We need a wheeled service robot with two arms and grippers. Canteens, shops and care homes are short of hands for fetching, shelving and clearing away, and their rooms are built for people. It should take 4 kg in each hand, even at full stretch, and handle things up to 85 mm wide. It has to pick from a shelf 300 mm off the floor just in front of it, and from one at 1.9 m. Please stay under 1750 mm tall and 320 kg, with a base no larger than 950 x 600 mm. It runs on 48 V for six hours a charge, drives at 0.8 m/s or more, and climbs 5% ramps with its arms hanging. With both arms loaded and stretched out to any side it must not tip.

People will walk around it all day. It has to notice them all round its base and stop, and its arms must feel a touch. When the power is cut, nothing may sag or be dropped. The arms should meet IP54, and a 300 ml drink spilled down the body must not reach the electrics. Customers will bolt on their own tools, so each wrist ends in an ISO 9409-1-50-4-M6 flange.

We plan on 200 a year. We're a robot builder with a sheet-metal and machining shop. We have no large press tools and nobody to make them, and a small crew assembles everything by hand, so keep the number of different joints low and make a failed one quick to exchange.

**Design reasoning**

**What the shelves ask of the arm**

I take the low pick as a point 300 mm high and 150 mm ahead of the base. The second arm axis, A2, lies 1285 mm up when the robot stands upright. From there it is 634 mm to the wrist axis, 87 mm on to the flange and 191 mm to the fingertips: 912 mm in all. The high shelf at the same distance ahead needs about 860 mm, so it is in reach.

The low shelf is not. An upright body would need about 1150 mm of arm. That raises the shoulder's load from about 92 to 116 N m, even if the extra length weighed nothing. A lifting column would need a 300 mm stroke, inside a column that shows only 385 mm above the base. I let the torso bow instead. A bow of 90 degrees brings A2 down by 272 mm and forward by 313 mm, and the low point is then about 770 mm away.

The column also turns 90 degrees each way, so the robot can serve a counter beside it without moving its base.

**Seven joints from three cartridges**

Held level, 4 kg at the pads loads A2 with 4 x 9.81 x 0.885 = 35 N m. The arm itself adds about 57 N m by estimate, so A2 needs 92 N m. The same estimate gives about 43 N m at the elbow and 16 N m at the wrist.

| Axes | Motor x ratio x 0.7 | Rated |
|---|---|---|
| A1, A2 | 1.25 x 160 x 0.7 = 140 N m | 123 N m |
| A3, A4 | 0.6 x 160 x 0.7 = 67 N m | 64 N m |
| A5 to A7 | 0.42 x 100 x 0.7 = 29.4 N m | 29 N m |

One size for all seven would put a 90 mm cartridge in the wrist, where 72 mm is enough. Seven sizes would bury a small crew in variants.

Each cartridge holds a frameless motor, a strain-wave reducer, a crossed roller bearing, a brake, a drive board and a torque sensor. The sensor sits at the output because friction in the reducer would blur a touch that was read from motor current. The brakes hold 160, 88 and 40 N m at the output, above the loads worked out here. A failed joint comes out whole.

The housings are turned aluminium. Sensors and output hubs are 7075-T6, because they carry the whole joint torque in little room.

**Links that hide the cables**

Six links in each arm are sand-cast in A356, each on one core. The walls are about 4.5 mm between the cartridge seats, and the seats get 1.5 mm of extra metal for boring. Links 1, 2 and 5 serve both arms; 3, 4 and 6 are handed. Link 7 is turned, and ends in the ISO flange. Caps moulded in PC-ABS close the barrels and give access to the boards of A2, A4, A6 and A7.

Two leads run from board to board through an 11 mm bore in the middle of each joint, so none hangs outside. Each seam has a lip seal.

**A grip that survives a power cut**

A 6 x 1 mm lead screw draws a crosshead, which swings two parallelogram fingers. A ball screw would need a brake. This screw's lead angle is 3.3 degrees, so it locks itself. At 770 N on the crosshead each crank gets 385 N x 13.5 mm = 5.2 N m, which gives about 100 N at each pad with the fingers 60 mm open. Nearly shut, the angles of crank and links cut that to 74 N. Holding 4 kg then needs a friction of 39.2 / 148 = 0.265, which rubber pads should give. The fingers open to 100 mm.

**Bowing without falling over**

With the torso fully bowed and both arms stretched, the two payloads give 2 x 4 x 9.81 x 1.18 = 93 N m about the pitch axis. With the arms and torso I estimate 351 N m. The pitch drive is rated at 402 N m and peaks at 882. The same actuator turns the column. The torso hangs between the reducer and a floating ball bearing, so only the reducer locates it sideways. Torso plates are 6061-T6 to save weight high up.

Turned 90 degrees, that same 351 N m tries to tip the base over its narrow side. Two driven wheels stand mid-length, with four castors at the corners. Rigidly mounted wheels would lose the ground at the foot of a 5% ramp, which takes 317 x 0.05 / 2 = 8 mm. So each wheel rides on a sprung rocker that drops 13 mm and rises 10.

The springs and the wheel drives' own weight press each wheel down with 380 N. That leaves 2757 - 760 = 1997 N on the castors, 178 mm off the middle: 355 N m. Stiffer springs would grip better but take more from this. A steel beam that twists between the rockers adds about 60 N m.

**Drive, battery and people**

The ramp pulls with 281 x 9.81 x 0.05 = 138 N, or 7 N m at each 200 mm wheel, before rolling resistance. The motors are rated at 30 N m. The 68 Ah battery lies low in the frame and allows 48 x 68 / 6 = 544 W on average.

Laser scanners front and rear look out through a slot in the skirts. A pressure-sensitive edge guards the gap where the torso closes on the centre block. On a stop the drives ramp down, then the brakes close. A hexagon key winds the torso up by hand if the power is gone.

Under the gap round the column lies a ring gutter, about 33 x 8.8 mm inside on a radius of 209 mm. It holds 0.37 litres and drains through the floor.

**Frames and skins for 200 a year**

Base and column are laser-cut S235, welded. The faces that carry the waist drives are milled after welding, because weld distortion would tilt everything above. The base walls are tabbed together, so they hold square for welding. Skirts are rolled 5052 sheet. Cowl, column and torso shells are vacuum-formed ABS, so they need draft and open undersides but no press tools. Small brackets and housings are printed in PA12.

Motors, reducers, bearings, brakes, wheels, scanners, camera and electrical units are bought.

**Building and servicing it**

Cartridges are built on the bench. The frame gets its castors, rockers and yaw drive, then battery and electrics, column, skirts and cowl. The pitch drive and torso follow. Each arm is built outward from its foot, threading leads on the way. The trunk cables rise through a 44 mm tube in the yaw drive and pass the pitch axis through a hollow trunnion of 64 mm bore. The torso's shells, the hoop and the camera come last. The battery slides out to the rear, after the rear skirts and the rear scanner unit are off.

**Check against the brief**

The changes asked for below are not in the model that follows yet: castors set further out, side scanners, hard stops, a brake release for the wheels alone, the arms' gaskets and spindle seals, the flange dowel's move and the torso's guard against spills. They must be in before its release.

- Payload, 4 kg an arm: met by estimate at the joints, 92 of 123 N m at A2; the pads' hold is to be tested.
- Objects of 85 mm: met, 100 mm.
- Shelves at 300 mm and 1.9 m: met for reach. The tool comes down steeply on the low one, so picking under another board close above is to be tested. The floor itself is out of reach: with arm and tool straight down at full bow, the fingertips end about 100 mm above it.
- Height, base, mass: met, 1585 mm, 800 x 520 mm (835 mm long over the rear stop button, 600 mm wide once the castors move out, so the rim's tolerance must lie wholly inward), 281 kg.
- 48 V: met. Six hours: to be tested against the 544 W average, less what ageing and a reserve take from it, which has to be worked out.
- Speed: met, 1.0 m/s. Ramp: torque is ample; grip to be tested.
- No tipping: missed. The margin is 415 against 351 N m, and castors trailing inward by 24 mm cut it to about 368. That is too little: the castors must stand 40 mm further out, on a base 600 mm wide, for 1997 x 0.194 + 60 = 447 N m. A cowl that much wider would stand where the hands hang, which pass it by less than 10 mm as it is. How cowl and arms make room for each other has to be worked out, and whether the wider stance bears a sudden stop too.
- Noticing people all round: missed in part. Beside each wheel a wedge of about 290 x 180 mm stays unseen. Each side skirt must get its own scanner above the wheel; the room for it has to be worked out.
- Feeling a touch: to be tested.
- Nothing sags or drops: at rest the brakes and the lead screw hold everything, the waist's brakes with 10 x 160 = 1600 against 351 N m; how far an arm dips while its brakes close is to be tested. The price is that the arms stay locked without power. To free someone caught, a held button on the rear skirt lifts the chosen arm brakes from the battery, while a helper holds the arm, which would otherwise sink; a hex key opens the hand. The button frees the wheels and the column too, so on a ramp the base must be chocked first. That costs time when someone is caught, so the wheels' brakes must get a release of their own.
- IP54 arms: to be tested, once the gaskets under caps and screws are drawn. The gripper's linkage is open, so its spindle must get a seal where it leaves the hand.
- 300 ml spill: to be tested. The gutter holds 0.37 litres. The gap of 1.5 to 3 mm between column and centre block has no gutter under it, and would let a spill in on the computer and the pitch drive's electronics, so a rubber strip round the block's foot closes it. The strip also keeps the column's warm air in, so how hot the computer and these electronics run is to be tested too. The torso is open round both arms and both legs of the hoop, along the seam of its shells and at the loudspeaker's grille; how to keep a spill there off the loudspeaker, the leads and A1's boards has to be worked out.
- Flange: met in its pattern, four M6 on 50 mm round a 31.5 mm recess, but missed at the pin. A pressed-in 6 mm dowel stands 5 mm out where the standard has a hole for the tool's own pin; it must move to the hand's coupling.
- Few kinds of joint, quickly exchanged: three arm cartridges and one waist actuator; exchange time to be tested.

Two more trade-offs are mine. The driven hinges have no hard stops and rely on controller and brakes. They must get them, at both waist joints and at each arm joint; what these must bear, and where they fit in the arms, whose seams the light rings fill, has to be worked out. The battery has no hatch, so changing it takes a service visit.

design.py (build123d, millimetres) builds the pieces and their assembly, and ends with product, the parts list, where each made piece names the folder of its shop programs. Its other words: bodies: what moves as one, the first standing still; joins: how the copies of a body hold; joints: a tree, each at 0 in the pose drawn; stops: copies that meet at the end of a range; loops: pins that close a linkage; couples: gears, screws, belts and cables; rolls: how it runs on the floor; springs: their two ends; cables: drawn only; order: each copy with the way it comes from, and how far; show: about six seconds of the product at work; along: threaded on before the wire is fixed; yearly: how many are made in a year; spec: the ratings, loads, sizes and flows of such a product; drives: what moves each axis; tools: tool points with their payload. Part 1 of 5:

FILE: design.py
import contextlib
import functools
import math
from collections import defaultdict
from types import SimpleNamespace as Sizes

from build123d import *


# ---------------------------------------------------------------- shop standards and common features

YEARLY = 200
PITCH = {2.5: 0.45, 3: 0.5, 4: 0.7, 5: 0.8, 6: 1, 8: 1.25, 10: 1.5}  # metric coarse threads
CLEAR = {2.5: 2.9, 3: 3.4, 4: 4.5, 5: 5.5, 6: 6.6, 8: 9, 10: 11}  # ISO 273 medium
HEAD = {2.5: 4.5, 3: 5.5, 4: 7, 5: 8.5, 6: 10, 8: 13, 10: 16}  # ISO 4762
COUNTERBORE = {2.5: 5, 3: 6, 4: 8, 5: 10, 6: 11, 8: 15}
SUNK_HEAD = 2.24  # ISO 10642 head, in thread diameters
LEAD_IN = 0.4  # chamfer on every turned edge
PRESS = 0.02  # interference on a diameter
SLIP = 0.04  # play of a spigot or a bonded seat
BEARING_FLOAT = 0.3  # how far a floating bearing may slide each way
DOWEL_PLAY = 0.02  # in the piece that slides onto a dowel
SEAT_CUT = 1  # milled off a rolled plate where it seats
UP = (Align.CENTER, Align.CENTER, Align.MIN)
DOWN = (Align.CENTER, Align.CENTER, Align.MAX)
FLIP = Rot(180, 0, 0)

HOLES = []  # hole table of the piece being built, for its drilling programs
OUTLINES = []  # its turned outline, for its lathe programs


def polar(radius, angle, z=0):
    return Vector(radius * math.cos(math.radians(angle)), radius * math.sin(math.radians(angle)), z)


def facing(point, out):
    """A place on a face, its z pointing out of the material."""
    return Location(Plane(point, z_dir=out))


def on_face(points, z, way=1):
    return [facing((x, y, z), (0, 0, way)) for x, y in points]


def bolt_circle(radius, count, z, way=1, start=0):
    return [facing(polar(radius, start + 360 * i / count, z), (0, 0, way)) for i in range(count)]


def radial(radius, count, z, start=0):
    return [facing(polar(radius, start + 360 * i / count, z), polar(1, start + 360 * i / count)) for i in range(count)]


def grid(xs, ys):
    return [(x, y) for x in xs for y in ys]


def both(value):
    return (-value, value)


def moved(frame, places):
    return [frame * place for place in places]


def sunk(places, depth):
    return [place * Pos(0, 0, -depth) for place in places]


def half_section(points):
    return Face(Wire.make_polygon([(r, 0, z) for r, z in points]))


def turned(points, edge=LEAD_IN):
    """The half section of a round piece from its (radius, z) corners, with every outside corner chamfered."""
    corners = [Vector(*p) for p in points]
    sense = sum(a.cross(b).Z for a, b in zip(corners, corners[1:] + corners[:1]))
    outline = []
    for before, here, after in zip(corners[-1:] + corners, corners, corners[1:] + corners[:1]):
        a, b = here - before, after - here
        square = abs(a.normalized().dot(b.normalized())) < 0.01
        if edge and square and here.X > 0 and a.cross(b).Z * sense > 0 and min(a.length, b.length) > 2.2 * edge:
            outline += [here - a.normalized() * edge, here + b.normalized() * edge]
        else:
            outline.append(here)
    OUTLINES.append([(p.X, p.Y) for p in outline])
    return half_section(OUTLINES[-1])


def ring(inner, outer, z0, z1, edge=LEAD_IN):
    return turned([(inner, z0), (outer, z0), (outer, z1), (inner, z1)], edge)


def cut_holes(places, steps, **row):
    """Cuts a hole of that (radius, depth) outline at each place and enters it in the hole table."""
    tool = Solid.revolve(half_section([(0, -steps[0][1]), *((r, -depth) for r, depth in steps), (0, -steps[-1][1])][:len(steps) + 1 + bool(steps[-1][0])]), 360, Axis.Z)
    add([tool.moved(place * Rot(0, 0, 15)) for place in places], mode=Mode.SUBTRACT, clean=False)
    HOLES.extend(Sizes(**{"place": place, "tap": 0, "thread": 0, "sink": 0, "counter": None, "ream": False, "blind": False, **row}) for place in places)


def drill(places, d, depth, ream=False, blind=False):
    cut_holes(places, [(d / 2, -0.5), (d / 2, depth + (0 if blind else 0.5))], d=d, depth=depth, ream=ream, blind=blind)


def counterbore(places, m, depth, seat):
    """A clearance hole whose cap screw bears at the depth seat."""
    wide = COUNTERBORE[m] / 2
    cut_holes(places, [(wide, -0.5), (wide, seat), (CLEAR[m] / 2, seat), (CLEAR[m] / 2, depth + 0.5)], d=CLEAR[m], depth=depth, counter=(2 * wide, seat))


def countersink(places, m, depth, below=0.0):
    """A clearance hole whose countersunk head ends that far below the face."""
    wide = SUNK_HEAD * m / 2 + below
    cut_holes(places, [(wide + 1, -1), (CLEAR[m] / 2, wide - CLEAR[m] / 2), (CLEAR[m] / 2, depth + 0.5)], d=CLEAR[m], depth=depth, sink=2 * wide)


def tap(places, m, depth, through=False):
    """A thread of that depth; a blind one is drilled two pitches deeper and ends in the drill's point."""
    core = round(m - PITCH[m] + 0.001, 1 if m > 2.5 else 2)
    drilled = depth if through else depth + 2 * PITCH[m]
    steps = [(m / 2, depth + 0.5)] if through else [(m / 2, depth), (core / 2, depth), (core / 2, drilled), (0, drilled + 0.3 * core)]
    cut_holes(places, [(m / 2, -0.5), *steps], d=core, depth=drilled, tap=m, thread=depth, blind=not through)


def insert_holes(places, m, depth):
    """For heat-set inserts."""
    drill(places, m + 1, depth, blind=True)


def threads(places, m, depth):
    """The tapped holes of a bought unit, as product lists them."""
    return [{"male": False, "d": m, "pitch": PITCH[m], "from": list(p.position), "to": list((p * Pos(0, 0, -depth)).position)} for p in places]


def handed(make):
    """Gives a left-hand piece its right-hand twin."""
    @functools.wraps(make)
    def either(*sizes, right=False):
        if not right:
            return left(*sizes)
        with BuildPart() as twin:
            add(mirror(left(*sizes), Plane.XZ, mode=Mode.PRIVATE))
        return twin.part
    left = functools.cache(make)
    return either


# ---------------------------------------------------------------- standard parts


def make_screw(kind, m, length):
    cone = SUNK_HEAD * m / 2
    tip = min(0.12 * m, 0.6)
    head, top = {
        "ISO4762": ([(m / 2, 0), (HEAD[m] / 2, 0), (HEAD[m] / 2, 0.9 * m), (0.45 * HEAD[m], m)], m),
        "ISO7380": ([(m / 2, 0), (0.95 * m, 0), (0.95 * m, 0.08 * m), (0.75 * m, 0.33 * m), (0.4 * m, 0.55 * m)], 0.55 * m),
        "ISO10642": ([(m / 2, m / 2 - cone), (cone, 0)], 0),
    }[kind]
    with BuildPart() as screw:
        revolve(half_section([(0, -length), (m / 2 - tip, -length), (m / 2, tip - length), *head, (0, top)]), Axis.Z)
        with BuildSketch(Plane.XY.offset(top)):
            RegularPolygon((0.4 if kind == "ISO4762" else 0.31) * m, 6, major_radius=False)
        extrude(amount=-(0.55 if kind == "ISO4762" else 0.35) * m, mode=Mode.SUBTRACT)
    return screw.part


def make_ring(inner, outer, length):
    """Spacers, pins, bushes and tubes: diameters and length."""
    with BuildPart() as piece:
        revolve(ring(inner / 2, outer / 2, 0, length, 0 if inner else 0.3), Axis.Z)
    return piece.part


def make_insert(m, length):
    with BuildPart() as insert:
        revolve(ring(m / 2, m / 2 + 0.5, -length, 0, 0), Axis.Z)
    return insert.part


def make_bearing_ring(bore, outside, width, inner, ball=0):
    """One ring of a rolling bearing; the outer one carries the seals, and the row of balls that runs in the inner one's groove"""
    split = bore / 2 + 0.16 * (outside - bore)
    with BuildPart() as race:
        revolve(ring(bore / 2, split, 0, width, 0.3) if inner else ring(split + 0.1, outside / 2, 0, width, 0.3), Axis.Z)
        if ball:
            with Locations((0, 0, width / 2)):
                Torus((bore + outside) / 4, (ball + SLIP * inner) / 2, mode=Mode.SUBTRACT if inner else Mode.ADD)
    return race.part


def make_snap_ring(bore, outside, t):
    with BuildPart() as clip:
        revolve(ring(bore / 2, outside / 2, -t, 0, 0), Axis.Z, 345)
    return clip.part


def make_wave_washer(bore, outside, t, height):
    """Three waves, pressed down to that height."""
    rise = (height - t) / 2
    edge = lambda d: Edge.make_spline([polar(d / 2, a, rise + rise * polar(1, 3 * a).X) for a in range(0, 360, 10)], periodic=True)
    with BuildPart() as washer:
        extrude(Face.make_surface_from_curves(edge(bore), edge(outside)), amount=t, dir=(0, 0, 1))
    return washer.part


# ---------------------------------------------------------------- arm joint cartridge
# Its axis is z, with the seam between the two links at z = 0 and the output toward +z.

# r: outside radius; seat: the rear face; motor: outside, stack, length over the windings, stator bore, rotor bore, bare rim;
# spline: outside, width, bolt circle, tooth circle, boss, boss bolt circle; roller: bore, outside, width;
# tie: thread and length of the spline's twelve class 12.9 screws, which hold 240, 125 and 110 N m on greased faces;
# gear_m, gear_n, gear_l, dowel: the class 12.9 screws and the two dowels from sensor to flexspline; spoke: width of the sensor's spokes;
# rated: within motor x ratio x 0.7; peak: the board's limit; brake_nm x ratio lies between the two
LARGE = Sizes(name="Large", r=45, seat=60, m=4, gear_m=6, gear_n=6, gear_l=35, dowel=4, size=25, ratio=160, motor=(70, 18, 28, 51, 40, 2), spline=(85, 10, 75, 63.5, 40, 30), roller=(40, 65, 10),
              tie=(4, 55), spoke=12, motor_nm=1.25, brake_nm=1, rated=123, peak=170)
MEDIUM = Sizes(name="Medium", r=40, seat=48, m=4, gear_m=5, gear_n=6, gear_l=35, dowel=3, size=20, ratio=160, motor=(60, 12, 21, 43, 33, 1.8), spline=(70, 7.5, 62, 50.8, 32, 22.5), roller=(30, 55, 10),
               tie=(3, 50), spoke=7, motor_nm=0.6, brake_nm=0.55, rated=64, peak=100)
SMALL = Sizes(name="Small", r=36, seat=48, m=3, gear_m=3, gear_n=8, gear_l=30, dowel=2.5, size=17, ratio=100, motor=(50, 14, 22, 35, 26, 1.6), spline=(60, 6.5, 54, 43.2, 27.2, 19), roller=(25, 41, 8),
              tie=(3, 45), spoke=7, motor_nm=0.42, brake_nm=0.4, rated=29, peak=43)

OUTPUT_Z = 48  # face of the torque sensor's rim
SENSOR_Z, SPOKE_TOP, HUB_FILLET, RIM_FILLET, GAUGE_W, FOIL_T = 36, 44, 4, 3, 5, 0.4
ROLLER_TOP, RETAINER_T, TIE_SCREWS = 31, 4, 12
CLAMP_GAP = 0.2  # the output bearing's outer ring stands this far out of its seat, so the retainer bears on it alone
RING_NIP = 0.03  # the hub is faced this much shorter than the measured inner ring, so the sensor nips it
HOUSING_TOP = ROLLER_TOP - CLAMP_GAP
CUP_DEPTH, BOSS_T, HUB_DOWEL_L, HUB_DOWEL_OUT = 21, 6, 20, 4
HUB_DOWEL_FLOAT = 0.4  # the flexspline's dowel slots are so much longer than wide
SEAM_SCREWS, SEAM_SCREW_Z, SEAM_M = 8, 40, 4  # radial screws on each side of a roll joint's seam
SEAM_GAP, LIGHT_RING_T = 1.5, 2.5  # each link ends this far from the seam
SHAFT_BEARING, SHAFT_BALL, WAVE_WASHER = (17, 26, 5), 2.4, (21.4, 25.6, 0.3, 1.2)  # 6803; the front one slides in the housing against a wave washer, 2.3 high when free
SNAP_RING, SNAP_GROOVE, SNAP_LAND = (16.3, 19.8, 1.2), 1.3, 1.3  # SW 17, behind the rear bearing, which takes the wave generator's thrust both ways: 136 N at most
SHAFT_END_D, SHAFT_BORE, SHAFT_FLAT = 16, 13, 7.4  # a flat at each end drives the wave generator and the brake disc
WIRE_TUBE_D, WIRE_TUBE_BORE, PILOT_D, CAM_SEAL_T = 12, 11, 14, 3  # the widest plug that passes the tube is 10 x 2
SHIELD_T, SHIELD_FLANGE, BEARING_LIP = 7, 4, 1.2
REAR_BEARING_Z = SHIELD_T - SHAFT_BEARING[2]  # over the shield's rear face
JOURNAL_END = REAR_BEARING_Z - SNAP_GROOVE - SNAP_LAND
CODE_DISC_D, CODE_TRACK_R, CODE_DISC_GAP = 36, 15.5, 2.6  # the disc's face lies 1.7 over its sensor, which is 0.9 high
BRAKE_D, BRAKE_T, BRAKE_DISC_D = 54, 11, 36
STACK_R, SPACER_T = 22.5, 6  # three screws hold board, spacers and brake
LEAD_R, LEAD_SLOT, NOTCH_W = 21, (15, 4), 9  # the motor's leads pass the shield, the brake and the board at -x; their 14 x 2 plug passes the slot
BOARD_D, BOARD_T, BOARD_BORE, BOARD_NOTCH_R, BUSH_FLANGE_T = 55, 1.6, 14, 22.5, 1.5
SEAL_Z, SEAL_W, GROOVE_DEPTH, GROOVE_PLAY = 7, 2.2, 1.75, 0.4
LED_W, TAIL_ANGLE, TAIL_SLOT = 2.7, 191.25, (4, 0.6)  # the LED strip's flat tail runs back in a slot of the motor housing
WRIST_SHIFT = 18  # the A7 cartridge sits this much deeper in link 6

for j in (LARGE, MEDIUM, SMALL):
    j.roller_z = ROLLER_TOP - j.roller[2]
    j.cup_top = j.roller_z - 3
    j.spline_top = j.cup_top - CUP_DEPTH
    j.spline_z = j.spline_top - j.spline[1]
    j.wall_z = j.spline_z - SHIELD_T
    j.front_z = j.spline_z - BEARING_LIP - WAVE_WASHER[3] - SHAFT_BEARING[2]
    j.stack_top = j.wall_z - 1 - (j.motor[2] - j.motor[1]) / 2
    j.bolt_r = j.r - j.m / 2 - 2.5
    j.rim_r = j.r - 9
    j.hub_r = j.roller[0] / 2 + j.roller[1] / 25
    j.dowel_r, j.dowel_angle = j.spline[5] / 2 + 0.5, 180 / j.gear_n
    j.board_z = -j.seat - BRAKE_T - SPACER_T
    j.tube_z = j.board_z - BOARD_T + 0.3
    j.tail_z = SHIELD_T - j.seat + 2
    j.retainer_l = 4 + 2 * j.tie[0]


def end_screws(j, z, way):
    return bolt_circle(j.bolt_r, SEAM_SCREWS, z, way, 180 / SEAM_SCREWS)


def tie_screws(j, z):
    return bolt_circle(j.spline[2] / 2, TIE_SCREWS, z)


def retainer_screws(j, z):
    return bolt_circle(j.roller[1] / 2 + 3.5, 6, z, 1, 180 / TIE_SCREWS)


def shield_screws(j, z):
    return bolt_circle(j.bolt_r - 1, 2, z, -1, TAIL_ANGLE - 90)


def hub_dowels(j, z):
    return bolt_circle(j.dowel_r, 2, z, 1, j.dowel_angle)


def lead_slot(z, depth):
    with BuildSketch(Plane.XY.offset(z), mode=Mode.PRIVATE) as slot:
        with Locations((-LEAD_R, 0)):
            SlotOverall(*LEAD_SLOT, rotation=90)
    return extrude(slot.sketch, depth, mode=Mode.PRIVATE)


def hub_screws(j, z):
    return bolt_circle(j.spline[5] / 2, j.gear_n, z)


def stack_screws(z, way=-1):
    return bolt_circle(STACK_R, 3, z, way)


def make_motor_housing(j):
    outer, rear, stator = j.r - SLIP / 2, SHIELD_FLANGE - j.seat, j.motor[0] / 2 + SLIP / 2
    windings, seat, lip = j.motor[0] / 2 - j.motor[5] + 0.6, (SHAFT_BEARING[1] + SLIP / 2) / 2, WAVE_WASHER[0] / 2
    with BuildPart() as housing:
        revolve(turned([(stator, rear), (outer, rear), (outer, j.spline_z + 3), (j.spline[0] / 2 + SLIP / 2, j.spline_z + 3), (j.spline[0] / 2 + SLIP / 2, j.spline_z),
                        (lip, j.spline_z), (lip, j.spline_z - BEARING_LIP), (seat, j.spline_z - BEARING_LIP), (seat, j.wall_z), (windings, j.wall_z), (windings, j.stack_top), (stator, j.stack_top)]), Axis.Z)
        with BuildSketch(Plane(polar(outer - TAIL_SLOT[1], TAIL_ANGLE, j.tail_z), (0, 0, 1), polar(1, TAIL_ANGLE))):
            with Locations((j.seat / 2, 0)):
                SlotCenterToCenter(j.seat, TAIL_SLOT[0])
        extrude(amount=1, mode=Mode.SUBTRACT)
        drill(radial(outer - TAIL_SLOT[1], 1, j.tail_z, TAIL_ANGLE), 3, outer - TAIL_SLOT[1] - stator)  # potted with silicone round the tail
        tap(tie_screws(j, j.spline_z), j.tie[0], j.tie[1] - HOUSING_TOP + j.spline_z + 1.1)
        tap(shield_screws(j, rear), 3, 7)
        tap(end_screws(j, rear, -1), j.m, 10)
        tap(radial(j.r, SEAM_SCREWS, -SEAM_SCREW_Z), SEAM_M, 6.5)
    return housing.part


def make_end_shield(j):
    """Centred in the motor housing's bore and held by two screws of its own; it carries the brake, whose spigot holds the rear bearing against its lip."""
    spigot, seat, lip = j.motor[0] / 2, (SHAFT_BEARING[1] + SLIP / 2) / 2, SHAFT_BEARING[1] / 2 - BEARING_LIP
    hub = SHIELD_T + BEARING_LIP
    with BuildPart() as shield:
        revolve(turned([(seat, 0), (j.r - 0.1, 0), (j.r - 0.1, SHIELD_FLANGE), (spigot, SHIELD_FLANGE), (spigot, SHIELD_T), (seat + 3, SHIELD_T), (seat + 3, hub), (lip, hub), (lip, SHIELD_T), (seat, SHIELD_T)], 0.3), Axis.Z)
        add(lead_slot(0, SHIELD_T), mode=Mode.SUBTRACT)
        drill(end_screws(j, 0, -1), CLEAR[j.m], SHIELD_FLANGE)
        countersink(shield_screws(j, 0), 3, SHIELD_FLANGE, 0.1)
        tap(stack_screws(0), 2.5, SHIELD_T, through=True)
    return shield.part


def make_lead_bush():
    """An oval grommet, slit so that it closes round the leads once their plugs are through; its slit is left out"""
    with BuildPart() as bush:
        with BuildSketch():
            SlotOverall(*(size - SLIP for size in LEAD_SLOT), rotation=90)
            SlotOverall(9, LEAD_SLOT[1] - 1.2, rotation=90, mode=Mode.SUBTRACT)
        extrude(amount=SHIELD_T)
    return bush.part


def shaft_flat(low, high, play=0):
    """What lies beyond the rotor shaft's flat, between two levels."""
    return Solid.make_box(2, 8, high - low, Plane((SHAFT_FLAT + play, -4, low)))


def make_rotor_shaft(j):
    end, journal, shoulder, drum = (SHAFT_END_D - SLIP) / 2, (SHAFT_BEARING[0] + PRESS / 2) / 2, SHAFT_BEARING[0] / 2 + 1.3, (j.motor[4] - SLIP) / 2
    tail, step, rear, collar = -j.seat - BRAKE_T - 2, JOURNAL_END - j.seat, SHIELD_T - j.seat, j.stack_top + 2
    groove = [(r, step + SNAP_LAND + z) for r, z in ((journal, 0), (SNAP_RING[0] / 2, 0), (SNAP_RING[0] / 2, SNAP_GROOVE), (journal, SNAP_GROOVE))]
    with BuildPart() as shaft:
        revolve(turned([(SHAFT_BORE / 2, tail), (end, tail), (end, step), (journal, step), *groove, (journal, rear), (shoulder, rear), (shoulder, collar - j.motor[1] - 4),
                        (drum, collar - j.motor[1] - 4), (drum, collar), (drum + 1.5, collar), (drum + 1.5, collar + 1.5), (shoulder, collar + 1.5), (shoulder, j.front_z),
                        (journal, j.front_z), (journal, j.spline_z + 0.5), (end, j.spline_z + 0.5), (end, j.spline_top + 1), (SHAFT_BORE / 2, j.spline_top + 1)], 0.2), Axis.Z)
        add([shaft_flat(tail, step), shaft_flat(j.spline_z + 0.5, j.spline_top + 1)], mode=Mode.SUBTRACT)
    return shaft.part


def make_gear_housing(j):
    """Centred on the circular spline; it holds the output bearing, and the seam's LED strip and seal in a groove each."""
    outer, root, rim, seat, cup = j.r - 0.5, j.r - GROOVE_DEPTH, j.spline[0] / 2 + SLIP / 2, j.roller[1] / 2, j.spline[3] / 2 + 1
    beds = [(z + shift, width + GROOVE_PLAY) for shift in (0, WRIST_SHIFT)[:1 + (j is SMALL)] for z, width in ((0, LED_W), (SEAL_Z, SEAL_W))]
    grooves = [(r, z + side * width / 2) for z, width in beds for r, side in ((outer, -1), (root, -1), (root, 1), (outer, 1))]
    with BuildPart() as housing:
        revolve(turned([(rim, j.spline_top - 3), (outer, j.spline_top - 3), *grooves, (outer, HOUSING_TOP), (seat, HOUSING_TOP), (seat, j.roller_z), (seat - 2.5, j.roller_z),
                        (seat - 2.5, j.cup_top), (cup, j.cup_top), (cup, j.spline_top), (rim, j.spline_top)]), Axis.Z)
        drill(tie_screws(j, HOUSING_TOP), CLEAR[j.tie[0]], HOUSING_TOP - j.spline_top)
        tap(retainer_screws(j, HOUSING_TOP), j.tie[0], j.retainer_l - RETAINER_T + 1)
    return housing.part


def make_seam_seal(j):
    """Its thin lip leans toward the seam and drags 0.15 to 0.25 N m, which the board takes off the sensor's reading by direction."""
    root, back, half = j.r - GROOVE_DEPTH, j.r - GROOVE_DEPTH + 0.8, SEAL_W / 2
    with BuildPart() as seal:
        revolve(half_section([(root, -half), (back, -half), (back, half - 0.7), (j.r - 0.1, -half), (j.r + 0.1, 0.2 - half), (back + 0.1, half), (root, half)]), Axis.Z)
    return seal.part


def make_led_strip(j):
    return make_ring(2 * (j.r - GROOVE_DEPTH), 2 * (j.r - 0.47), LED_W)


def make_bearing_retainer(j):
    """Clamps the output bearing's outer ring; the heads of the spline's screws stand free in it."""
    with BuildPart() as retainer:
        revolve(ring(j.roller[1] / 2 - 2.5, j.r - 0.5, 0, RETAINER_T), Axis.Z)
        drill(tie_screws(j, RETAINER_T), COUNTERBORE[j.tie[0]], RETAINER_T)
        countersink(retainer_screws(j, RETAINER_T), j.tie[0], RETAINER_T)
    return retainer.part


def make_output_hub(j):
    bore, pilot, seat, face = (WIRE_TUBE_D + SLIP) / 2, (PILOT_D - SLIP) / 2, (j.roller[0] + PRESS / 2) / 2, ROLLER_TOP - RING_NIP
    with BuildPart() as hub:
        revolve(turned([(bore, j.cup_top - 3), (pilot, j.cup_top - 3), (pilot, j.cup_top), (j.hub_r, j.cup_top), (j.hub_r, j.roller_z), (seat, j.roller_z),
                        (seat, face), (pilot, face), (pilot, ROLLER_TOP + 3), (bore, ROLLER_TOP + 3)], 0.3), Axis.Z)
        drill(hub_screws(j, face), CLEAR[j.gear_m], face - j.cup_top)
        drill(hub_dowels(j, face), j.dowel, face - j.cup_top, ream=True)
    return hub.part


def sensor_section(j):
    """Both steps are rounded, because the arm's tilting moment bends the spokes there."""
    rim = j.r - SLIP / 2
    section = turned([(PILOT_D / 2, ROLLER_TOP), (j.hub_r, ROLLER_TOP), (j.hub_r, SENSOR_Z), (rim, SENSOR_Z), (rim, OUTPUT_Z), (j.rim_r, OUTPUT_Z), (j.rim_r, SPOKE_TOP),
                      (WIRE_TUBE_D / 2 + 0.3, SPOKE_TOP), (WIRE_TUBE_D / 2 + 0.3, ROLLER_TOP + 4), (PILOT_D / 2, ROLLER_TOP + 4)])
    for corner, radius in (((j.hub_r, 0, SENSOR_Z), HUB_FILLET), ((j.rim_r, 0, SPOKE_TOP), RIM_FILLET)):
        section = section.fillet_2d(radius, section.vertices().sort_by_distance(corner)[:1])
    return section


def make_torque_sensor(j):
    """Hub, four gauged spokes and a rim that takes the next link's screws."""
    with BuildPart() as sensor:
        revolve(sensor_section(j), Axis.Z)
        with BuildSketch(Plane.XY.offset(ROLLER_TOP)) as windows:
            Circle(j.rim_r - 1)
            Circle(j.hub_r + 1.5, mode=Mode.SUBTRACT)
            with PolarLocations(0, 2):
                Rectangle(2 * j.r, j.spoke, mode=Mode.SUBTRACT)
                Rectangle(j.spoke, 2 * j.r, mode=Mode.SUBTRACT)
            fillet(windows.vertices(), 3)
        extrude(amount=OUTPUT_Z - ROLLER_TOP, mode=Mode.SUBTRACT)
        drill(hub_screws(j, SPOKE_TOP), CLEAR[j.gear_m], SPOKE_TOP - ROLLER_TOP)
        drill(hub_dowels(j, SPOKE_TOP), j.dowel + DOWEL_PLAY, SPOKE_TOP - ROLLER_TOP, ream=True)
        tap(end_screws(j, OUTPUT_Z, 1), j.m, OUTPUT_Z - SENSOR_Z, through=True)
        tap(radial(j.r, SEAM_SCREWS, SEAM_SCREW_Z), SEAM_M, 6.5)
    return sensor.part


def make_wire_tube(j):
    """Turns with the output: it guards the leads and brings the output's angle back to the board, where it runs in a bush."""
    with BuildPart() as tube:
        with BuildSketch():
            Circle(WIRE_TUBE_D / 2)
            Circle(WIRE_TUBE_BORE / 2, mode=Mode.SUBTRACT)
        length, bore, sink = SPOKE_TOP - j.tube_z, WIRE_TUBE_BORE / 2, 0.3
        extrude(amount=length)
        cut_holes([*on_face([(0, 0)], length), *on_face([(0, 0)], 0, -1)], [(bore + sink + 0.1, -0.1), (bore - 0.1, sink + 0.1)], d=WIRE_TUBE_BORE, depth=1, sink=2 * (bore + sink))
    return tube.part


def make_tube_bush():
    """Bonded in the board, its flange on z = 0: it centres the wire tube on the encoder's sensor, and its mouth keeps the leads off the tube's turning end."""
    journal, seat, mouth, front = WIRE_TUBE_D / 2 + SLIP, BOARD_BORE / 2 - SLIP, WIRE_TUBE_BORE / 2, BOARD_T + 1
    with BuildPart() as bush:
        revolve(turned([(mouth + 0.9, -BUSH_FLANGE_T), (seat + 0.8, -BUSH_FLANGE_T), (seat + 0.8, 0), (seat, 0), (seat, front), (journal, front), (journal, 0), (mouth, 0), (mouth, 0.9 - BUSH_FLANGE_T)], 0.2), Axis.Z)
    return bush.part


def make_light_ring(j, outside):
    """The glowing ring of a seam; it lies over an LED strip."""
    with BuildPart() as glow:
        with BuildSketch():
            Circle(outside / 2)
            Circle(j.r - 0.45, mode=Mode.SUBTRACT)
        extrude(amount=LIGHT_RING_T)
    return glow.part


def make_drive_board():
    with BuildPart() as board:
        with BuildSketch():
            Circle(BOARD_D / 2)
            Circle(BOARD_BORE / 2, mode=Mode.SUBTRACT)
            with Locations((-BOARD_NOTCH_R - NOTCH_W / 2, 0)):
                Circle(NOTCH_W / 2, mode=Mode.SUBTRACT)
            with PolarLocations(STACK_R, 3):
                Circle(2.7 / 2, mode=Mode.SUBTRACT)
        extrude(amount=BOARD_T)
    return board.part


def make_stator(motor):
    """The lamination stack ends at z = 0 and hangs toward -z, between its end windings."""
    outside, stack, length, bore, _, rim = motor
    turn, inner, outer = (length - stack) / 2, bore / 2 + 1.3, outside / 2 - rim
    with BuildPart() as stator:
        revolve(turned([(bore / 2, 0), (bore / 2, -stack), (inner, -stack), (inner, -stack - turn), (outer, -stack - turn), (outer, -stack),
                        (outside / 2, -stack), (outside / 2, 0), (outer, 0), (outer, turn), (inner, turn), (inner, 0)]), Axis.Z)
        with Locations((0, 0, -stack / 2)):
            with PolarLocations(bore / 2, 18):
                Box(2, 1.2, stack, mode=Mode.SUBTRACT)
    return stator.part


def make_rotor(motor):
    with BuildPart() as rotor:
        revolve(ring(motor[4] / 2, motor[3] / 2 - 0.6, -motor[1] - 2, 2), Axis.Z)
    return rotor.part


def make_circular_spline(j):
    with BuildPart() as spline:
        revolve(ring(j.spline[3] / 2 + 0.1, j.spline[0] / 2, j.spline_z, j.spline_top), Axis.Z)
        drill(tie_screws(j, j.spline_top), j.tie[0] + 0.5, j.spline[1])
    return spline.part


def make_flexspline(j):
    """The hub's pilot centres it; the dowels stand in radial slots, which pass torque and leave their distance free."""
    cup, boss, top = j.spline[3] / 2, j.spline[4] / 2, j.cup_top
    with BuildPart() as flexspline:
        revolve(turned([(cup - 0.6, j.spline_z + 0.5), (cup, j.spline_z + 0.5), (cup, top - 1), (boss, top - 1), (boss, top), (PILOT_D / 2, top),
                        (PILOT_D / 2, top - BOSS_T), (boss, top - BOSS_T), (boss, top - 1.6), (cup - 0.6, top - 1.6)]), Axis.Z)
        drill(hub_screws(j, top), j.gear_m, BOSS_T)
        with BuildSketch(Plane.XY.offset(top)):
            with PolarLocations(j.dowel_r, 2, j.dowel_angle):
                SlotCenterToCenter(HUB_DOWEL_FLOAT, j.dowel + DOWEL_PLAY)
        extrude(amount=-BOSS_T, mode=Mode.SUBTRACT)
    return flexspline.part


def make_wave_generator(j):
    """Its hub runs on past the rotor shaft and takes the lip seal that keeps the grease from the encoders."""
    rim, low, high = j.spline[3] / 2 - 0.7, j.spline_z + 0.5, j.spline_top + 1
    end = high + CAM_SEAL_T + 1
    with BuildPart() as cam:
        revolve(turned([(SHAFT_END_D / 2, low), (rim, low), (rim, high - 1), (rim - 6, high - 1), (rim - 6, high - 3), (12, high - 3), (12, end), (SHAFT_END_D / 2, end)]), Axis.Z)
        add(shaft_flat(low + LEAD_IN, high - LEAD_IN, SLIP))
    return cam.part


def make_cam_seal():
    lip, outside = WIRE_TUBE_D / 2, SHAFT_END_D / 2
    with BuildPart() as seal:
        revolve(half_section([(lip + 0.6, 0), (outside, 0), (outside, CAM_SEAL_T), (outside - 0.7, CAM_SEAL_T), (outside - 0.7, 0.8), (lip + 0.9, 0.8), (lip + 0.4, CAM_SEAL_T - 0.4), (lip - 0.1, CAM_SEAL_T - 0.7)]), Axis.Z)
    return seal.part


def make_brake_body():
    """Coil, springs and armature; the mounting face is z = 0, and its spigot centres it in the shield and bears on the rear bearing's outer ring."""
    room, spigot, bore = BRAKE_DISC_D / 2 + 0.3, (SHAFT_BEARING[1] - SLIP / 2) / 2, SHAFT_BEARING[1] / 2 - BEARING_LIP - 0.3
    with BuildPart() as brake:
        revolve(turned([(bore, REAR_BEARING_Z), (spigot, REAR_BEARING_Z), (spigot, 0), (BRAKE_D / 2, 0), (BRAKE_D / 2, -BRAKE_T), (11.5, -BRAKE_T), (11.5, -4.2), (room, -4.2), (room, -1.8), (bore, -1.8)], 0.3), Axis.Z)
        with Locations((-room - 0.5, 0, 0)):
            Box(BRAKE_D, NOTCH_W, 3 * BRAKE_T, align=(Align.MAX, Align.CENTER, Align.CENTER), mode=Mode.SUBTRACT)
        drill(stack_screws(-BRAKE_T), CLEAR[2.5], BRAKE_T)
    return brake.part


def make_brake_disc():
    with BuildPart() as disc:
        revolve(turned([(SHAFT_END_D / 2, -2), (BRAKE_DISC_D / 2, -2), (BRAKE_DISC_D / 2, -4), (11, -4), (11, -BRAKE_T), (SHAFT_END_D / 2, -BRAKE_T)]), Axis.Z)
        add(shaft_flat(LEAD_IN - BRAKE_T, -2 - LEAD_IN, SLIP))
    return disc.part


def make_motor_encoder_ring():
    """Seats on the brake disc's hub at z = 0. A code disc that is read by reflected light: it gives the commutation and the fine angle, and neither makes nor feels a magnetic field."""
    rim, face = CODE_DISC_D / 2, CODE_DISC_GAP - SPACER_T
    with BuildPart() as target:
        revolve(turned([(SHAFT_END_D / 2, 0), (11, 0), (11, -0.4), (rim, -0.4), (rim, face), (12, face), (12, -2), (SHAFT_END_D / 2, -2)], 0.2), Axis.Z)
    return target.part


def make_output_encoder_ring():
    """The only magnet near the board. One pole pair, so each angle of the joint reads differently: on waking, the brake's coil still off, it tells which turn the rotor is in, for which 1.1 degrees are enough."""
    with BuildPart() as target:
        revolve(ring((WIRE_TUBE_D + SLIP) / 2, 10.5, 0, 2, 0.2), Axis.Z)
    return target.part


def make_gauge_foil(j):
    """A shear gauge at 45 degrees on each spoke's centre line, joined by a flexible ring: in the full bridge torque adds up, and tilt and thrust cancel."""
    with BuildPart() as foil:
        with BuildSketch():
            Circle(j.hub_r + 1.2)
            with PolarLocations(j.hub_r + 4, 4):
                Rectangle(8, GAUGE_W)
            Circle(j.spline[5] / 2 + COUNTERBORE[j.gear_m] / 2 + 0.2, mode=Mode.SUBTRACT)
        extrude(amount=FOIL_T)
    return foil.part


# ---------------------------------------------------------------- arm links
# A link's barrel stands on z with its seam at z = 0; its tube runs along +x to the next seam.

# r, top: the barrel; rise, off: where the tube's end lies; waist, end_r: the tube's radii; tail: where the cap runs out;
# barrel, socket: the cartridges at its two ends; driving: its barrel holds a motor, not an output
LINKS = {
    1: Sizes(r=51, top=101, rise=60, length=160, off=0, waist=41, end_r=52, tail=70, barrel=LARGE, socket=LARGE, driving=True),
    2: Sizes(r=50, top=82, rise=36, length=168, off=0, waist=43.5, end_r=43.5, tail=78, barrel=LARGE, socket=MEDIUM, driving=False),
    3: Sizes(r=45, top=79, rise=34, length=168, off=-20, waist=43.5, end_r=43.5, tail=70, barrel=MEDIUM, socket=MEDIUM, driving=True),
    4: Sizes(r=45, top=79, rise=34, length=153, off=-20, waist=44, end_r=44, tail=70, barrel=MEDIUM, socket=SMALL, driving=False),
    5: Sizes(r=42, top=79, rise=34, length=145, off=0, waist=44, end_r=44, tail=66, barrel=SMALL, socket=SMALL, driving=True),
    6: Sizes(r=42, top=108, rise=56, length=105, off=24, waist=37, end_r=32, tail=60, barrel=SMALL, socket=None, driving=False),
}
CROWN = 5  # fullness of a barrel's end; 2 would be an ellipse
FAN_RUN = 30  # the sections that fan round a link's corner take this much of its tube
CAST_WALL, BORE_STOCK, CAST_DRAFT = 4.5, 1.5, 0.022
DECK_T, CAP_DEPTH, CAP_WALL, CAP_GAP = 8, 24, 2.5, 0.5  # the deck inside each barrel takes the cartridge's screws
CAP_SCREW_Y, CAP_BOSS_D, CAP_SEAT, CAP_RAMP_X = 24, 9, 14, 10
CAP_DISH = (30, 0.5)  # the shallow round field in a cap's crown
CAP_LIFT = 0.06  # a cap lies on the link's paint
WRIST_R, WRIST_SEAM, WRIST_DECK, WRIST_CAP = 41, 22, 80, 16  # the A7 barrel of link 6
TOOL_LINK_L, TOOL_SEAT, FLANGE_D, FLANGE_T = 59, 22, 63, 6  # ISO 9409-1-50-4-M6
FLANGE_PCD, FLANGE_RECESS, FLANGE_PIN = 50, 31.5, 6
SOCKET_D, SOCKET_Z, DIMPLE_D, KEY_MARK_ANGLE = 8, 40, 3, 18
TOOL_CEILING, TOOL_BOARD_D, TOOL_BOARD_BORE, TOOL_STACK_R = 50.5, 50, 12, 21

for k in LINKS.values():
    k.seat = k.barrel.seat if k.driving else OUTPUT_Z
    k.cut = max(k.seat + DECK_T, k.top - CAP_DEPTH)
    k.sunk = (k.cut - k.seat - DECK_T) * (k.cut - k.seat > DECK_T + 2)
    k.deck_top = k.seat + DECK_T + 1 if k.sunk else k.cut
    k.fan, k.crown_draft = (24, CAST_DRAFT) if k.socket else (20, 2 * CAST_DRAFT)
    k.deck_end = k.barrel.r + 11 if k.socket else k.barrel.r + 9
    k.socket_depth = OUTPUT_Z if k.driving or not k.socket else k.socket.seat


def ease(x, a, b):
    t = min(max((x - a) / (b - a), 0), 1)
    return t * t * (3 - 2 * t)


def tube_row(k, x):
    """Half width, underside and top of a link's tube at x; it is scooped to clear the next link's barrel."""
    half = k.r + (k.waist - k.r) * ease(x, 0, 1.5 * k.r) + (k.end_r - k.waist) * ease(x, 1.3 * k.r, 2.1 * k.r)
    scoop = max(8 + k.waist - k.rise, 0) * (1 - ease(x, 0.75 * k.r, min(k.length - 44, 2.4 * k.r)))
    return half, k.rise - half + scoop, k.top + (k.rise + half - k.top) * ease(x, k.r, 2 * k.r)


def cast_wall(k, x):
    """Thick where a cartridge's seat is bored, thin between."""
    barrel = k.r - k.barrel.r + BORE_STOCK
    socket = k.end_r - k.socket.r + BORE_STOCK if k.socket else CAST_WALL
    return barrel + (CAST_WALL - barrel) * ease(x, 0.7 * k.r, 1.4 * k.r) + (socket - CAST_WALL) * ease(x, k.length - 85, k.length - 52)


def side_step(k, x):
    return k.off * ease(x, 0.2 * k.r, k.length - (48 if k.socket else 30))


def in_link(k, point, wall):
    x, y, z = point
    half, low, high = tube_row(k, max(x, 0))
    cored, wall = wall is None, cast_wall(k, x) if wall is None else wall
    draft = 0 if cored else (k.crown_draft if z > k.rise else CAST_DRAFT) * abs(z - k.rise) * (1 - ease(x, k.r, 2 * k.r))
    across = math.hypot(min(x, 0), y - side_step(k, x)) / (half - wall - draft)
    if z >= k.rise:
        n = CROWN + (2 - CROWN) * ease(x, 0, 2 * k.r)
        return across ** n + ((z - k.rise) / (high - wall - k.rise)) ** n < 1
    barrel = k.r - (cast_wall(k, 0) if cored else wall + CAST_DRAFT * (k.rise - z))
    return math.hypot(x, y) < barrel or x > 0 and across ** 2 + ((k.rise - z) / (k.rise - low - wall)) ** 2 < 1


def reach(k, start, way, wall):
    """Where a line from inside a link meets its skin."""
    near, far = 0, 100
    while far - near > 1e-4:
        middle = (near + far) / 2
        near, far = (middle, far) if in_link(k, [s + w * middle for s, w in zip(start, way)], wall) else (near, middle)
    return Vector(start) + Vector(way) * near


def link_section(k, centre, angle, wall):
    """The outline in a plane that leans by that angle: 0 across the barrel, 90 across the tube."""
    ways = [(math.cos(math.radians(angle)) * p.X, p.Y, -math.sin(math.radians(angle)) * p.X) for p in (polar(1, 11.25 * i) for i in range(32))]
    centre = Vector(centre) + Vector(0, side_step(k, Vector(centre).X), 0)
    centre = (reach(k, tuple(centre), ways[0], wall) + reach(k, tuple(centre), ways[16], wall)) / 2
    points = [reach(k, tuple(centre), way, wall) for way in ways] * 2
    slope = lambda i: (points[i + 1] - points[i - 1]) * 0.503
    return Wire([Edge.make_spline(points[i:i + 9], [slope(i), slope(i + 8)], parameters=list(range(9)), scale=False) for i in (0, 8, 16, 24)])


@functools.cache
def link_body(number, wall=0):
    """One loft from seam to seam, through sections that fan round the inside corner. wall: None gives the cored room."""
    k = LINKS[number]
    corner, first = tube_row(k, k.r)[1] - 8, k.r + 8 + FAN_RUN
    sections = []
    for u in (i / k.fan for i in range(k.fan)):
        angle = 90 * (u + u ** 2 - u ** 3)
        way = Vector(math.cos(math.radians(angle)), 0, -math.sin(math.radians(angle)))
        pivot = Vector(first - FAN_RUN * (1 - u ** 6), 0, corner * (1 - (1 - u) ** 3))
        sections.append(link_section(k, pivot - way * min(pivot.X / way.X, (k.top - pivot.Z) / 2 / max(-way.Z, 0.01)), angle, wall))
    steps = round((k.length - first) / (6 * FAN_RUN / k.fan))
    sections += [link_section(k, (first + (k.length - first) * i / steps, 0, k.rise), 90, wall) for i in range(steps + 1)]
    return Solid.make_loft(sections)


def cap_zone(k, gap=0):
    """All that lies above the cap's parting: level over the barrel, curving up along the tube with that gap."""
    with BuildPart(mode=Mode.PRIVATE) as zone:
        with BuildSketch(Plane.XZ):
            with BuildLine():
                ramp = TangentArc((CAP_RAMP_X - gap, k.cut), (k.tail + 3 - gap, k.top + 3), tangent=(1, 0))
                Polyline(ramp @ 1, (k.tail + 3 - gap, k.top + 9), (-k.r - 5, k.top + 9), (-k.r - 5, k.cut), ramp @ 0)
            make_face()
        extrude(amount=k.r + 15, both=True)
    return zone.part


def socket_frame(k):
    """At the tube's seam, z pointing out of the link."""
    return Pos(k.length, k.off, k.rise) * Rot(0, 90, 180)


def wrist_frame():
    """A7's seam in link 6, z toward the tool."""
    return Pos(LINKS[6].length, -WRIST_SEAM, LINKS[6].rise) * Rot(90, 0, 0)


def cap_screws(k):
    tail = k.deck_end - 6
    return [(-k.barrel.bolt_r, 0), *((tail, side_step(k, tail) + y) for y in both(CAP_SCREW_Y - 6 * (k.socket is None)))]


def wrist_body():
    with BuildPart(mode=Mode.PRIVATE) as barrel:
        with Locations(wrist_frame()):
            Cylinder(WRIST_R, WRIST_DECK, align=DOWN)
    return barrel.part

@functools.cache
def link_room(number):
    """The core: the room inside a link as cast, either side of the deck and through its middle."""
    k = LINKS[number]
    with BuildPart(mode=Mode.PRIVATE) as room:
        add(link_body(number, None))
        with Locations((k.deck_end, 0, k.seat - BORE_STOCK)):
            Box(200, 200, k.deck_top - k.seat + BORE_STOCK, align=(Align.MAX, Align.CENTER, Align.MIN), mode=Mode.SUBTRACT)
        if k.sunk:
            with Locations(on_face(cap_screws(k), k.seat)):
                Cylinder(CAP_BOSS_D / 2 + 0.5, k.cut - k.seat, align=UP, mode=Mode.SUBTRACT)
        with Locations((0, 0, k.seat - 2 * BORE_STOCK)):
            Cylinder(k.barrel.bolt_r - k.barrel.m - (2 if k.sunk else 0.5), k.cut - k.seat + 3 * BORE_STOCK, align=UP)
        if not k.socket:
            floor = WRIST_SHIFT + SMALL.seat
            with Locations(wrist_frame()):
                Cylinder(SMALL.r - 3, 200, mode=Mode.SUBTRACT)
                Cylinder(SMALL.r - BORE_STOCK, floor - BORE_STOCK, align=DOWN)
                Cylinder(BOARD_D / 2 + 1, WRIST_DECK, align=DOWN)
            with Locations(wrist_frame() * Pos(-SMALL.r - 1, 0, -WRIST_DECK)):
                Box(12, NOTCH_W, WRIST_DECK - floor + 8, align=(Align.MIN, Align.CENTER, Align.MIN))  # the cable's way into the A7 barrel
    return room.part


def wrist_cap_screws(z):
    return bolt_circle(SMALL.bolt_r + 2, 3, z, -1)[:1] + [facing(polar(SMALL.bolt_r + 2, a, z), (0, 0, -1)) for a in both(135)]


def cartridge_seat(seam, bore, depth, outside):
    """What is machined away at a seam: its face, a lead-in and an H7 bore with a shoulder."""
    section = half_section([(0, 1), (outside + 2, 1), (outside + 2, -SEAM_GAP), (bore + LEAD_IN, -SEAM_GAP), (bore, -SEAM_GAP - LEAD_IN), (bore, -depth), (0, -depth)])
    return Solid.revolve(section, 360, Axis.Z).moved(seam * Rot(0, 0, 15))


@handed
def make_link(number):
    k = LINKS[number]
    j = k.barrel
    with BuildPart() as link:
        add(link_body(number))
        if not k.socket:
            add(wrist_body())
        add([link_room(number), cap_zone(k)], mode=Mode.SUBTRACT, clean=False)
        end, bore, depth = (socket_frame(k), k.socket.r, k.socket_depth) if k.socket else (wrist_frame(), SMALL.r, WRIST_SHIFT + SMALL.seat)
        add([cartridge_seat(FLIP, j.r, k.seat, k.r), cartridge_seat(end, bore, depth, k.end_r if k.socket else WRIST_R)], mode=Mode.SUBTRACT, clean=False)
        if k.sunk:
            counterbore(end_screws(j, k.cut, 1), j.m, k.cut - k.seat, k.sunk)
        else:
            drill(end_screws(j, k.cut, 1), CLEAR[j.m], k.cut - k.seat)
        tap(on_face(cap_screws(k), k.cut), 3, *((k.cut - k.seat + BORE_STOCK, True) if k.cut - k.seat < 12 else (7.5,)))
        if k.socket:
            countersink(moved(end, radial(k.end_r, SEAM_SCREWS, -SEAM_SCREW_Z)), SEAM_M, k.end_r - bore, 0.4)
        else:
            with Locations(end * Pos(0, 0, -WRIST_DECK)):
                Cylinder(WRIST_R + 1, WRIST_CAP, align=DOWN, mode=Mode.SUBTRACT)
            drill(moved(end, end_screws(SMALL, -WRIST_DECK, -1)), CLEAR[SMALL.m], WRIST_DECK - depth)
            tap(moved(end, wrist_cap_screws(-WRIST_DECK)), 3, 7.5)
    return link.part


def boss(d, height):
    """A moulded boss stands on its tip, with one degree of draft."""
    return Solid.make_cone(d / 2, d / 2 + height * math.tan(math.radians(1)), height)


def cored_holes(places, depth, seat):
    """Moulded holes for M3 cap screws; they widen both ways from the seat."""
    wide, narrow, draft = COUNTERBORE[3] / 2, CLEAR[3] / 2, math.tan(math.radians(0.8))
    cut_holes(places, [(wide + draft * (seat + 1), -1), (wide, seat), (narrow, seat), (narrow + draft * (depth + 1 - seat), depth + 1)], d=2 * narrow, depth=depth)


@handed
def make_cap(number):
    """The pale egg-shaped cap of a barrel, on three screws."""
    k = LINKS[number]
    with BuildPart(mode=Mode.PRIVATE) as room:
        add(link_body(number, CAP_WALL))
        with Locations([(x, y, k.cut - 1) for x, y in cap_screws(k)]):
            add(boss(CAP_BOSS_D, k.top), mode=Mode.SUBTRACT)
    with BuildPart() as cap:
        add(link_body(number))
        add(cap_zone(k, CAP_GAP), mode=Mode.INTERSECT)
        add(room.part, mode=Mode.SUBTRACT)
        with Locations(on_face(cap_screws(k)[1:], k.cut)):
            add(boss(CAP_BOSS_D - 2.4, CAP_SEAT))
        with Locations((0, 0, k.top - CAP_DISH[1])):
            Cone(CAP_DISH[0] / 2, CAP_DISH[0] / 2 + 2, 2, align=UP, mode=Mode.SUBTRACT)
        cored_holes(on_face(cap_screws(k), k.top), k.top - k.cut, k.top - k.cut - CAP_SEAT)
    return cap.part


def make_wrist_cap():
    with BuildPart() as cap:
        Cylinder(WRIST_R, WRIST_CAP, align=DOWN)
        fillet(cap.edges().sort_by(Axis.Z)[0], WRIST_CAP - 2)
        with BuildPart(mode=Mode.SUBTRACT) as room:
            Cylinder(WRIST_R - CAP_WALL, WRIST_CAP - CAP_WALL, align=DOWN)
            fillet(room.edges().sort_by(Axis.Z)[0], WRIST_CAP - 2 - CAP_WALL)
            with Locations(wrist_cap_screws(0)):
                add(boss(CAP_BOSS_D + 2, WRIST_CAP), mode=Mode.SUBTRACT)
        cored_holes(wrist_cap_screws(-WRIST_CAP), WRIST_CAP, WRIST_CAP - 6)
    return cap.part


def flange_screws(z, way=1):
    return bolt_circle(FLANGE_PCD / 2, 4, z, way, 45)


def tool_board_screws(z):
    return bolt_circle(TOOL_STACK_R, 3, z, -1, 180)


def tool_dimples():
    return [facing(polar(WRIST_R, side + a, SOCKET_Z), polar(1, side + a)) for side in both(90) for a in (-9, 0, 9)]


def make_tool_link():
    """Link 7: a cup over A7's torque sensor that ends in the tool flange."""
    floor, face = OUTPUT_Z - WRIST_SHIFT, TOOL_LINK_L + FLANGE_T
    with BuildPart() as link:
        revolve(turned([(SMALL.r, SEAM_GAP), (WRIST_R, SEAM_GAP), (WRIST_R, TOOL_LINK_L - 4), (WRIST_R - 1.2, TOOL_LINK_L - 1.2), (WRIST_R - 4, TOOL_LINK_L), (FLANGE_D / 2, TOOL_LINK_L), (FLANGE_D / 2, face),
                        (FLANGE_RECESS / 2, face), (FLANGE_RECESS / 2, face - 6), (8, face - 6), (8, TOOL_CEILING), (SMALL.rim_r - 1, TOOL_CEILING), (SMALL.rim_r - 1, floor), (SMALL.r, floor)]), Axis.Z)
        counterbore(end_screws(SMALL, face, 1), SMALL.m, face - floor, face - floor - TOOL_SEAT)
        tap(flange_screws(face), 6, 10)
        drill(on_face([(FLANGE_PCD / 2, 0)], face), FLANGE_PIN, 8, ream=True, blind=True)
        drill(radial(WRIST_R, 1, SOCKET_Z), SOCKET_D, WRIST_R - SMALL.rim_r + 2)
        drill(tool_dimples(), DIMPLE_D, 3, blind=True)
        drill([facing(polar(WRIST_R, a, SOCKET_Z), polar(1, a)) for a in both(KEY_MARK_ANGLE)], 1.5, 1, blind=True)  # on both sides of the socket, so that the arms share the link
        tap(tool_board_screws(TOOL_CEILING), 2.5, 5.5)
    return link.part


def make_tool_board():
    """Makes the sockets' 24 V and serial bus, ends the arm's CAN line and feeds the hand."""
    with BuildPart() as board:
        with BuildSketch():
            Circle(TOOL_BOARD_D / 2)
            Circle(TOOL_BOARD_BORE / 2, mode=Mode.SUBTRACT)
            with PolarLocations(TOOL_STACK_R, 3, 180):
                Circle(2.7 / 2, mode=Mode.SUBTRACT)
        extrude(amount=BOARD_T)
    return board.part


def make_tool_socket():
    """M8 circular socket; its collar's back is z = 0."""
    with BuildPart() as socket:
        revolve(turned([(0, -6), (SOCKET_D / 2 - 0.03, -6), (SOCKET_D / 2 - 0.03, 0), (6, 0), (6, 1.5), (4, 1.5), (4, 4), (2.5, 4), (2.5, 2), (0, 2)], 0.3), Axis.Z)
    return socket.part


# ---------------------------------------------------------------- gripper
# Its z runs from the tool flange toward the fingertips; the fingers open along x. Flat links are drawn in their own XY.

HAND_R, HAND_BORE, COUPLING_T, COUPLING_PILOT, COUPLING_SPIGOT, COUPLING_SEAT, HAND_END = 35, 32, 10, 4, 7, 4, 60
HAND_WALL_Z, HAND_WALL_T, HAND_STACK_Z, HAND_PLATE_Z, PALM_Z = 26.5, 3.5, 43, 48, 62
HUB_END, HUB_FLOOR = 22, 3
HAND_MOTOR = (50, 8, 16, 35, 26, 1.6)
HAND_BEARING, JOURNAL_FIT, HAND_LEAD_HOLE = (6, 19, 6), 0.006, 16  # 726 AC on a k5 journal
HAND_SOCKET_Z, HAND_SCREW_Z = 21.5, 55.5
SADDLE, SADDLE_X, SADDLE_SCREW_Y = (24, 12), 38, 8.5
PALM_GROOVE, PALM_GROOVE_Z = (24, 2, 0.5), 77
PALM_T, PALM_GAP, PALM_SCREW_X = 6, 16.4, 20
PALM_OUTLINE = [(32, PALM_Z), (32, 83), (23, 99), (21, 110)]
PIVOT, KNEE, INNER_PIVOT, LINK_RUN = Vector(24.5, 78), Vector(48.5, 78), Vector(15, 102), Vector(33, 52)
PIN_D, LEAF_T, CORE_T = 5, 5, 6
PIN_SEAT, PIN_FIT = PIN_D - PRESS, PIN_D + 0.05
CRANK_W, CRANK_TAIL, TAIL_D, TAIL_FLANK, TAIL_FILLET, JAW_REACH = 11, 13.5, 6, 22.5, 1.5, 3  # the last: of the crosshead's jaws, past the tail's centre
FINGER_OUTLINE = [(63, 128), (53, 146), (53, 156), (43.5, 174), (42, 186), (37.5, 191), (36.5, 191), (36.5, 143), (43, 143), (52, 124), (59, 123)]
FINGER_T, FINGER_NECK_Z, PAD_X, PAD_T, PAD_W = 16, 161, 29.5, 7, 20
FINGER_STEP = (FINGER_T - CORE_T) / 2 + 0.1
PAD_Z, PAD_NOTCH_Z, PAD_END = 143, 164, 191
SCREW_D, SCREW_LEAD, NUT_D, CROSSHEAD_H, SCREW_END = 6, 1, 12, 14, 93
GRIP_RANGE = (-6.5, 6.3)  # of the crosshead: from shut to 100 mm open
FLAT = Rot(90, 0, 0)  # stands a flat link up: its y along the tool, its thickness toward -y


def hand_screws(end):
    return radial(HAND_R, 8, HAND_SCREW_Z, 22.5) if end else radial(HAND_R, 4, COUPLING_T + COUPLING_SPIGOT / 2, 22.5)


def palm_screws(z, way):
    return on_face(grid(both(PALM_SCREW_X), both((PALM_GAP + PALM_T) / 2)), z, way)


def saddle_screws(x):
    return [facing((x, y, HAND_SOCKET_Z), (1, 0, 0)) for y in both(SADDLE_SCREW_Y)]


def make_socket_saddle():
    """The boss that carries the hand's socket between two screws."""
    with BuildPart() as saddle:
        with BuildSketch(Plane.YZ.offset(SADDLE_X)):
            with Locations((0, HAND_SOCKET_Z)):
                SlotOverall(*SADDLE)
        extrude(amount=-8)
        Cylinder(HAND_R, 2 * HAND_END, mode=Mode.SUBTRACT)
        drill(radial(SADDLE_X, 1, HAND_SOCKET_Z), SOCKET_D, 4)
        drill(saddle_screws(SADDLE_X), CLEAR[2.5], 5)
    return saddle.part


def make_hand_coupling():
    """Mates with ISO 9409-1-50-4-M6."""
    pilot, spigot, top = (FLANGE_RECESS - SLIP) / 2, HAND_BORE - SLIP / 2, COUPLING_T + COUPLING_SPIGOT
    with BuildPart() as coupling:
        revolve(turned([(HAND_LEAD_HOLE / 2, -COUPLING_PILOT), (pilot, -COUPLING_PILOT), (pilot, 0), (HAND_R, 0), (HAND_R, COUPLING_T), (spigot, COUPLING_T), (spigot, top), (spigot - 4, top), (spigot - 4, COUPLING_T), (HAND_LEAD_HOLE / 2, COUPLING_T)]), Axis.Z)
        counterbore(flange_screws(top), 6, top, top - COUPLING_SEAT)
        drill(bolt_circle(FLANGE_PCD / 2, 1, 0, -1), FLANGE_PIN + 0.05, 7, ream=True, blind=True)
        tap(sunk(hand_screws(False), HAND_R - HAND_BORE), 3, 4, through=True)
        drill(radial(HAND_R, 1, COUPLING_T / 2), 4, 1, blind=True)  # marks the dowel's side
    return coupling.part


def make_hand_housing():
    stator, wall_top = HAND_MOTOR[0] / 2 + SLIP / 2, HAND_WALL_Z + HAND_WALL_T
    windings, shoulder = HAND_MOTOR[0] / 2 - HAND_MOTOR[5] + 0.6, HAND_STACK_Z - HAND_MOTOR[1]
    with BuildPart() as housing:
        revolve(turned([(HAND_BORE, COUPLING_T), (HAND_R, COUPLING_T), (HAND_R, HAND_END), (HAND_BORE, HAND_END), (HAND_BORE, HAND_PLATE_Z - 1), (stator, HAND_PLATE_Z - 1), (stator, shoulder),
                        (windings, shoulder), (windings, wall_top), (13, wall_top), (13, HAND_WALL_Z), (HAND_BORE, HAND_WALL_Z)]), Axis.Z)
        add(lead_slot(HAND_WALL_Z, HAND_WALL_T), mode=Mode.SUBTRACT)
        countersink(hand_screws(False) + hand_screws(True), 3, HAND_R - HAND_BORE, 0.1)
        tap(stack_screws(HAND_WALL_Z), 2.5, HAND_WALL_T, through=True)
        drill(radial(HAND_R, 1, HAND_SOCKET_Z), SOCKET_D, HAND_R - HAND_BORE)
        tap(saddle_screws(HAND_R - 1), 2.5, 3.5, through=True)
    return housing.part


def make_hand_end_plate():
    """Two angular contact bearings, back to back on a lip, take the lead screw's thrust: 1000 N is 0.4 of what one bears at rest."""
    seat, spigot, width = (HAND_BEARING[1] - PRESS / 2) / 2, HAND_BORE - SLIP / 2, HAND_BEARING[2]
    with BuildPart() as plate:
        revolve(turned([(seat, HAND_PLATE_Z), (spigot, HAND_PLATE_Z), (spigot, HAND_END), (HAND_R - 1, HAND_END), (HAND_R - 1, PALM_Z), (seat, PALM_Z), (seat, PALM_Z - width),
                        (seat - 1.5, PALM_Z - width), (seat - 1.5, HAND_PLATE_Z + width), (seat, HAND_PLATE_Z + width)]), Axis.Z)
        counterbore(palm_screws(HAND_PLATE_Z, -1), 3, PALM_Z - HAND_PLATE_Z, 4)
        tap(sunk(hand_screws(True), HAND_R - HAND_BORE), 3, 4)
    return plate.part


def make_hand_rotor_hub():
    """A screw through its floor draws it, both inner rings and their spacer against the lead screw's collar."""
    drum, tail, low = (HAND_MOTOR[4] - SLIP) / 2, WIRE_TUBE_D / 2, HAND_STACK_Z - HAND_MOTOR[1] - 2
    with BuildPart() as hub:
        revolve(turned([(0, HUB_END), (tail, HUB_END), (tail, low), (drum, low), (drum, HAND_STACK_Z + 2), (drum + 1.5, HAND_STACK_Z + 2), (drum + 1.5, HAND_STACK_Z + 3.5),
                        (4.8, HAND_STACK_Z + 3.5), (4.8, HAND_PLATE_Z), (0, HAND_PLATE_Z)], 0.2), Axis.Z)
        drill(on_face([(0, 0)], HAND_PLATE_Z), SCREW_D, HAND_PLATE_Z - HUB_END - HUB_FLOOR, ream=True, blind=True)
        drill(on_face([(0, 0)], HUB_END, -1), CLEAR[3], HUB_FLOOR)
    return hub.part


def make_lead_screw():
    """Its lead angle is 3.3 degrees, so it locks itself: the hand keeps its grip when the drives are cut. A hex key in its tip opens it."""
    r, journal = SCREW_D / 2, (SCREW_D + JOURNAL_FIT) / 2
    with BuildPart() as screw:
        revolve(turned([(0, HAND_WALL_Z), (journal, HAND_WALL_Z), (journal, PALM_Z), (4.8, PALM_Z), (4.8, PALM_Z + 1.5), (r, PALM_Z + 1.5), (r, SCREW_END), (0, SCREW_END)], 0.3), Axis.Z)
        tap(on_face([(0, 0)], HAND_WALL_Z, -1), 3, 7.5)
        with BuildSketch(Plane.XY.offset(SCREW_END)):
            RegularPolygon(1.25, 6, major_radius=False)
        extrude(amount=-3, mode=Mode.SUBTRACT)
    return screw.part


def make_lead_nut():
    """Its flange draws the crosshead when the fingers close."""
    bore, seat, flange = SCREW_D / 2 + 0.05, (NUT_D - SLIP) / 2, NUT_D / 2 + 1.5
    with BuildPart() as nut:
        revolve(turned([(bore, 0), (seat, 0), (seat, CROSSHEAD_H), (flange, CROSSHEAD_H), (flange, CROSSHEAD_H + 1.5), (bore, CROSSHEAD_H + 1.5)], 0.2), Axis.Z)
    return nut.part


def link_bar(start, end, width):
    with Locations((start + end) / 2):
        SlotCenterToCenter((end - start).length, width, rotation=math.degrees(math.atan2((end - start).Y, (end - start).X)))


def pin_holes(points, thickness, d):
    drill(on_face([(p.X, p.Y) for p in points], thickness), d, thickness, ream=True)
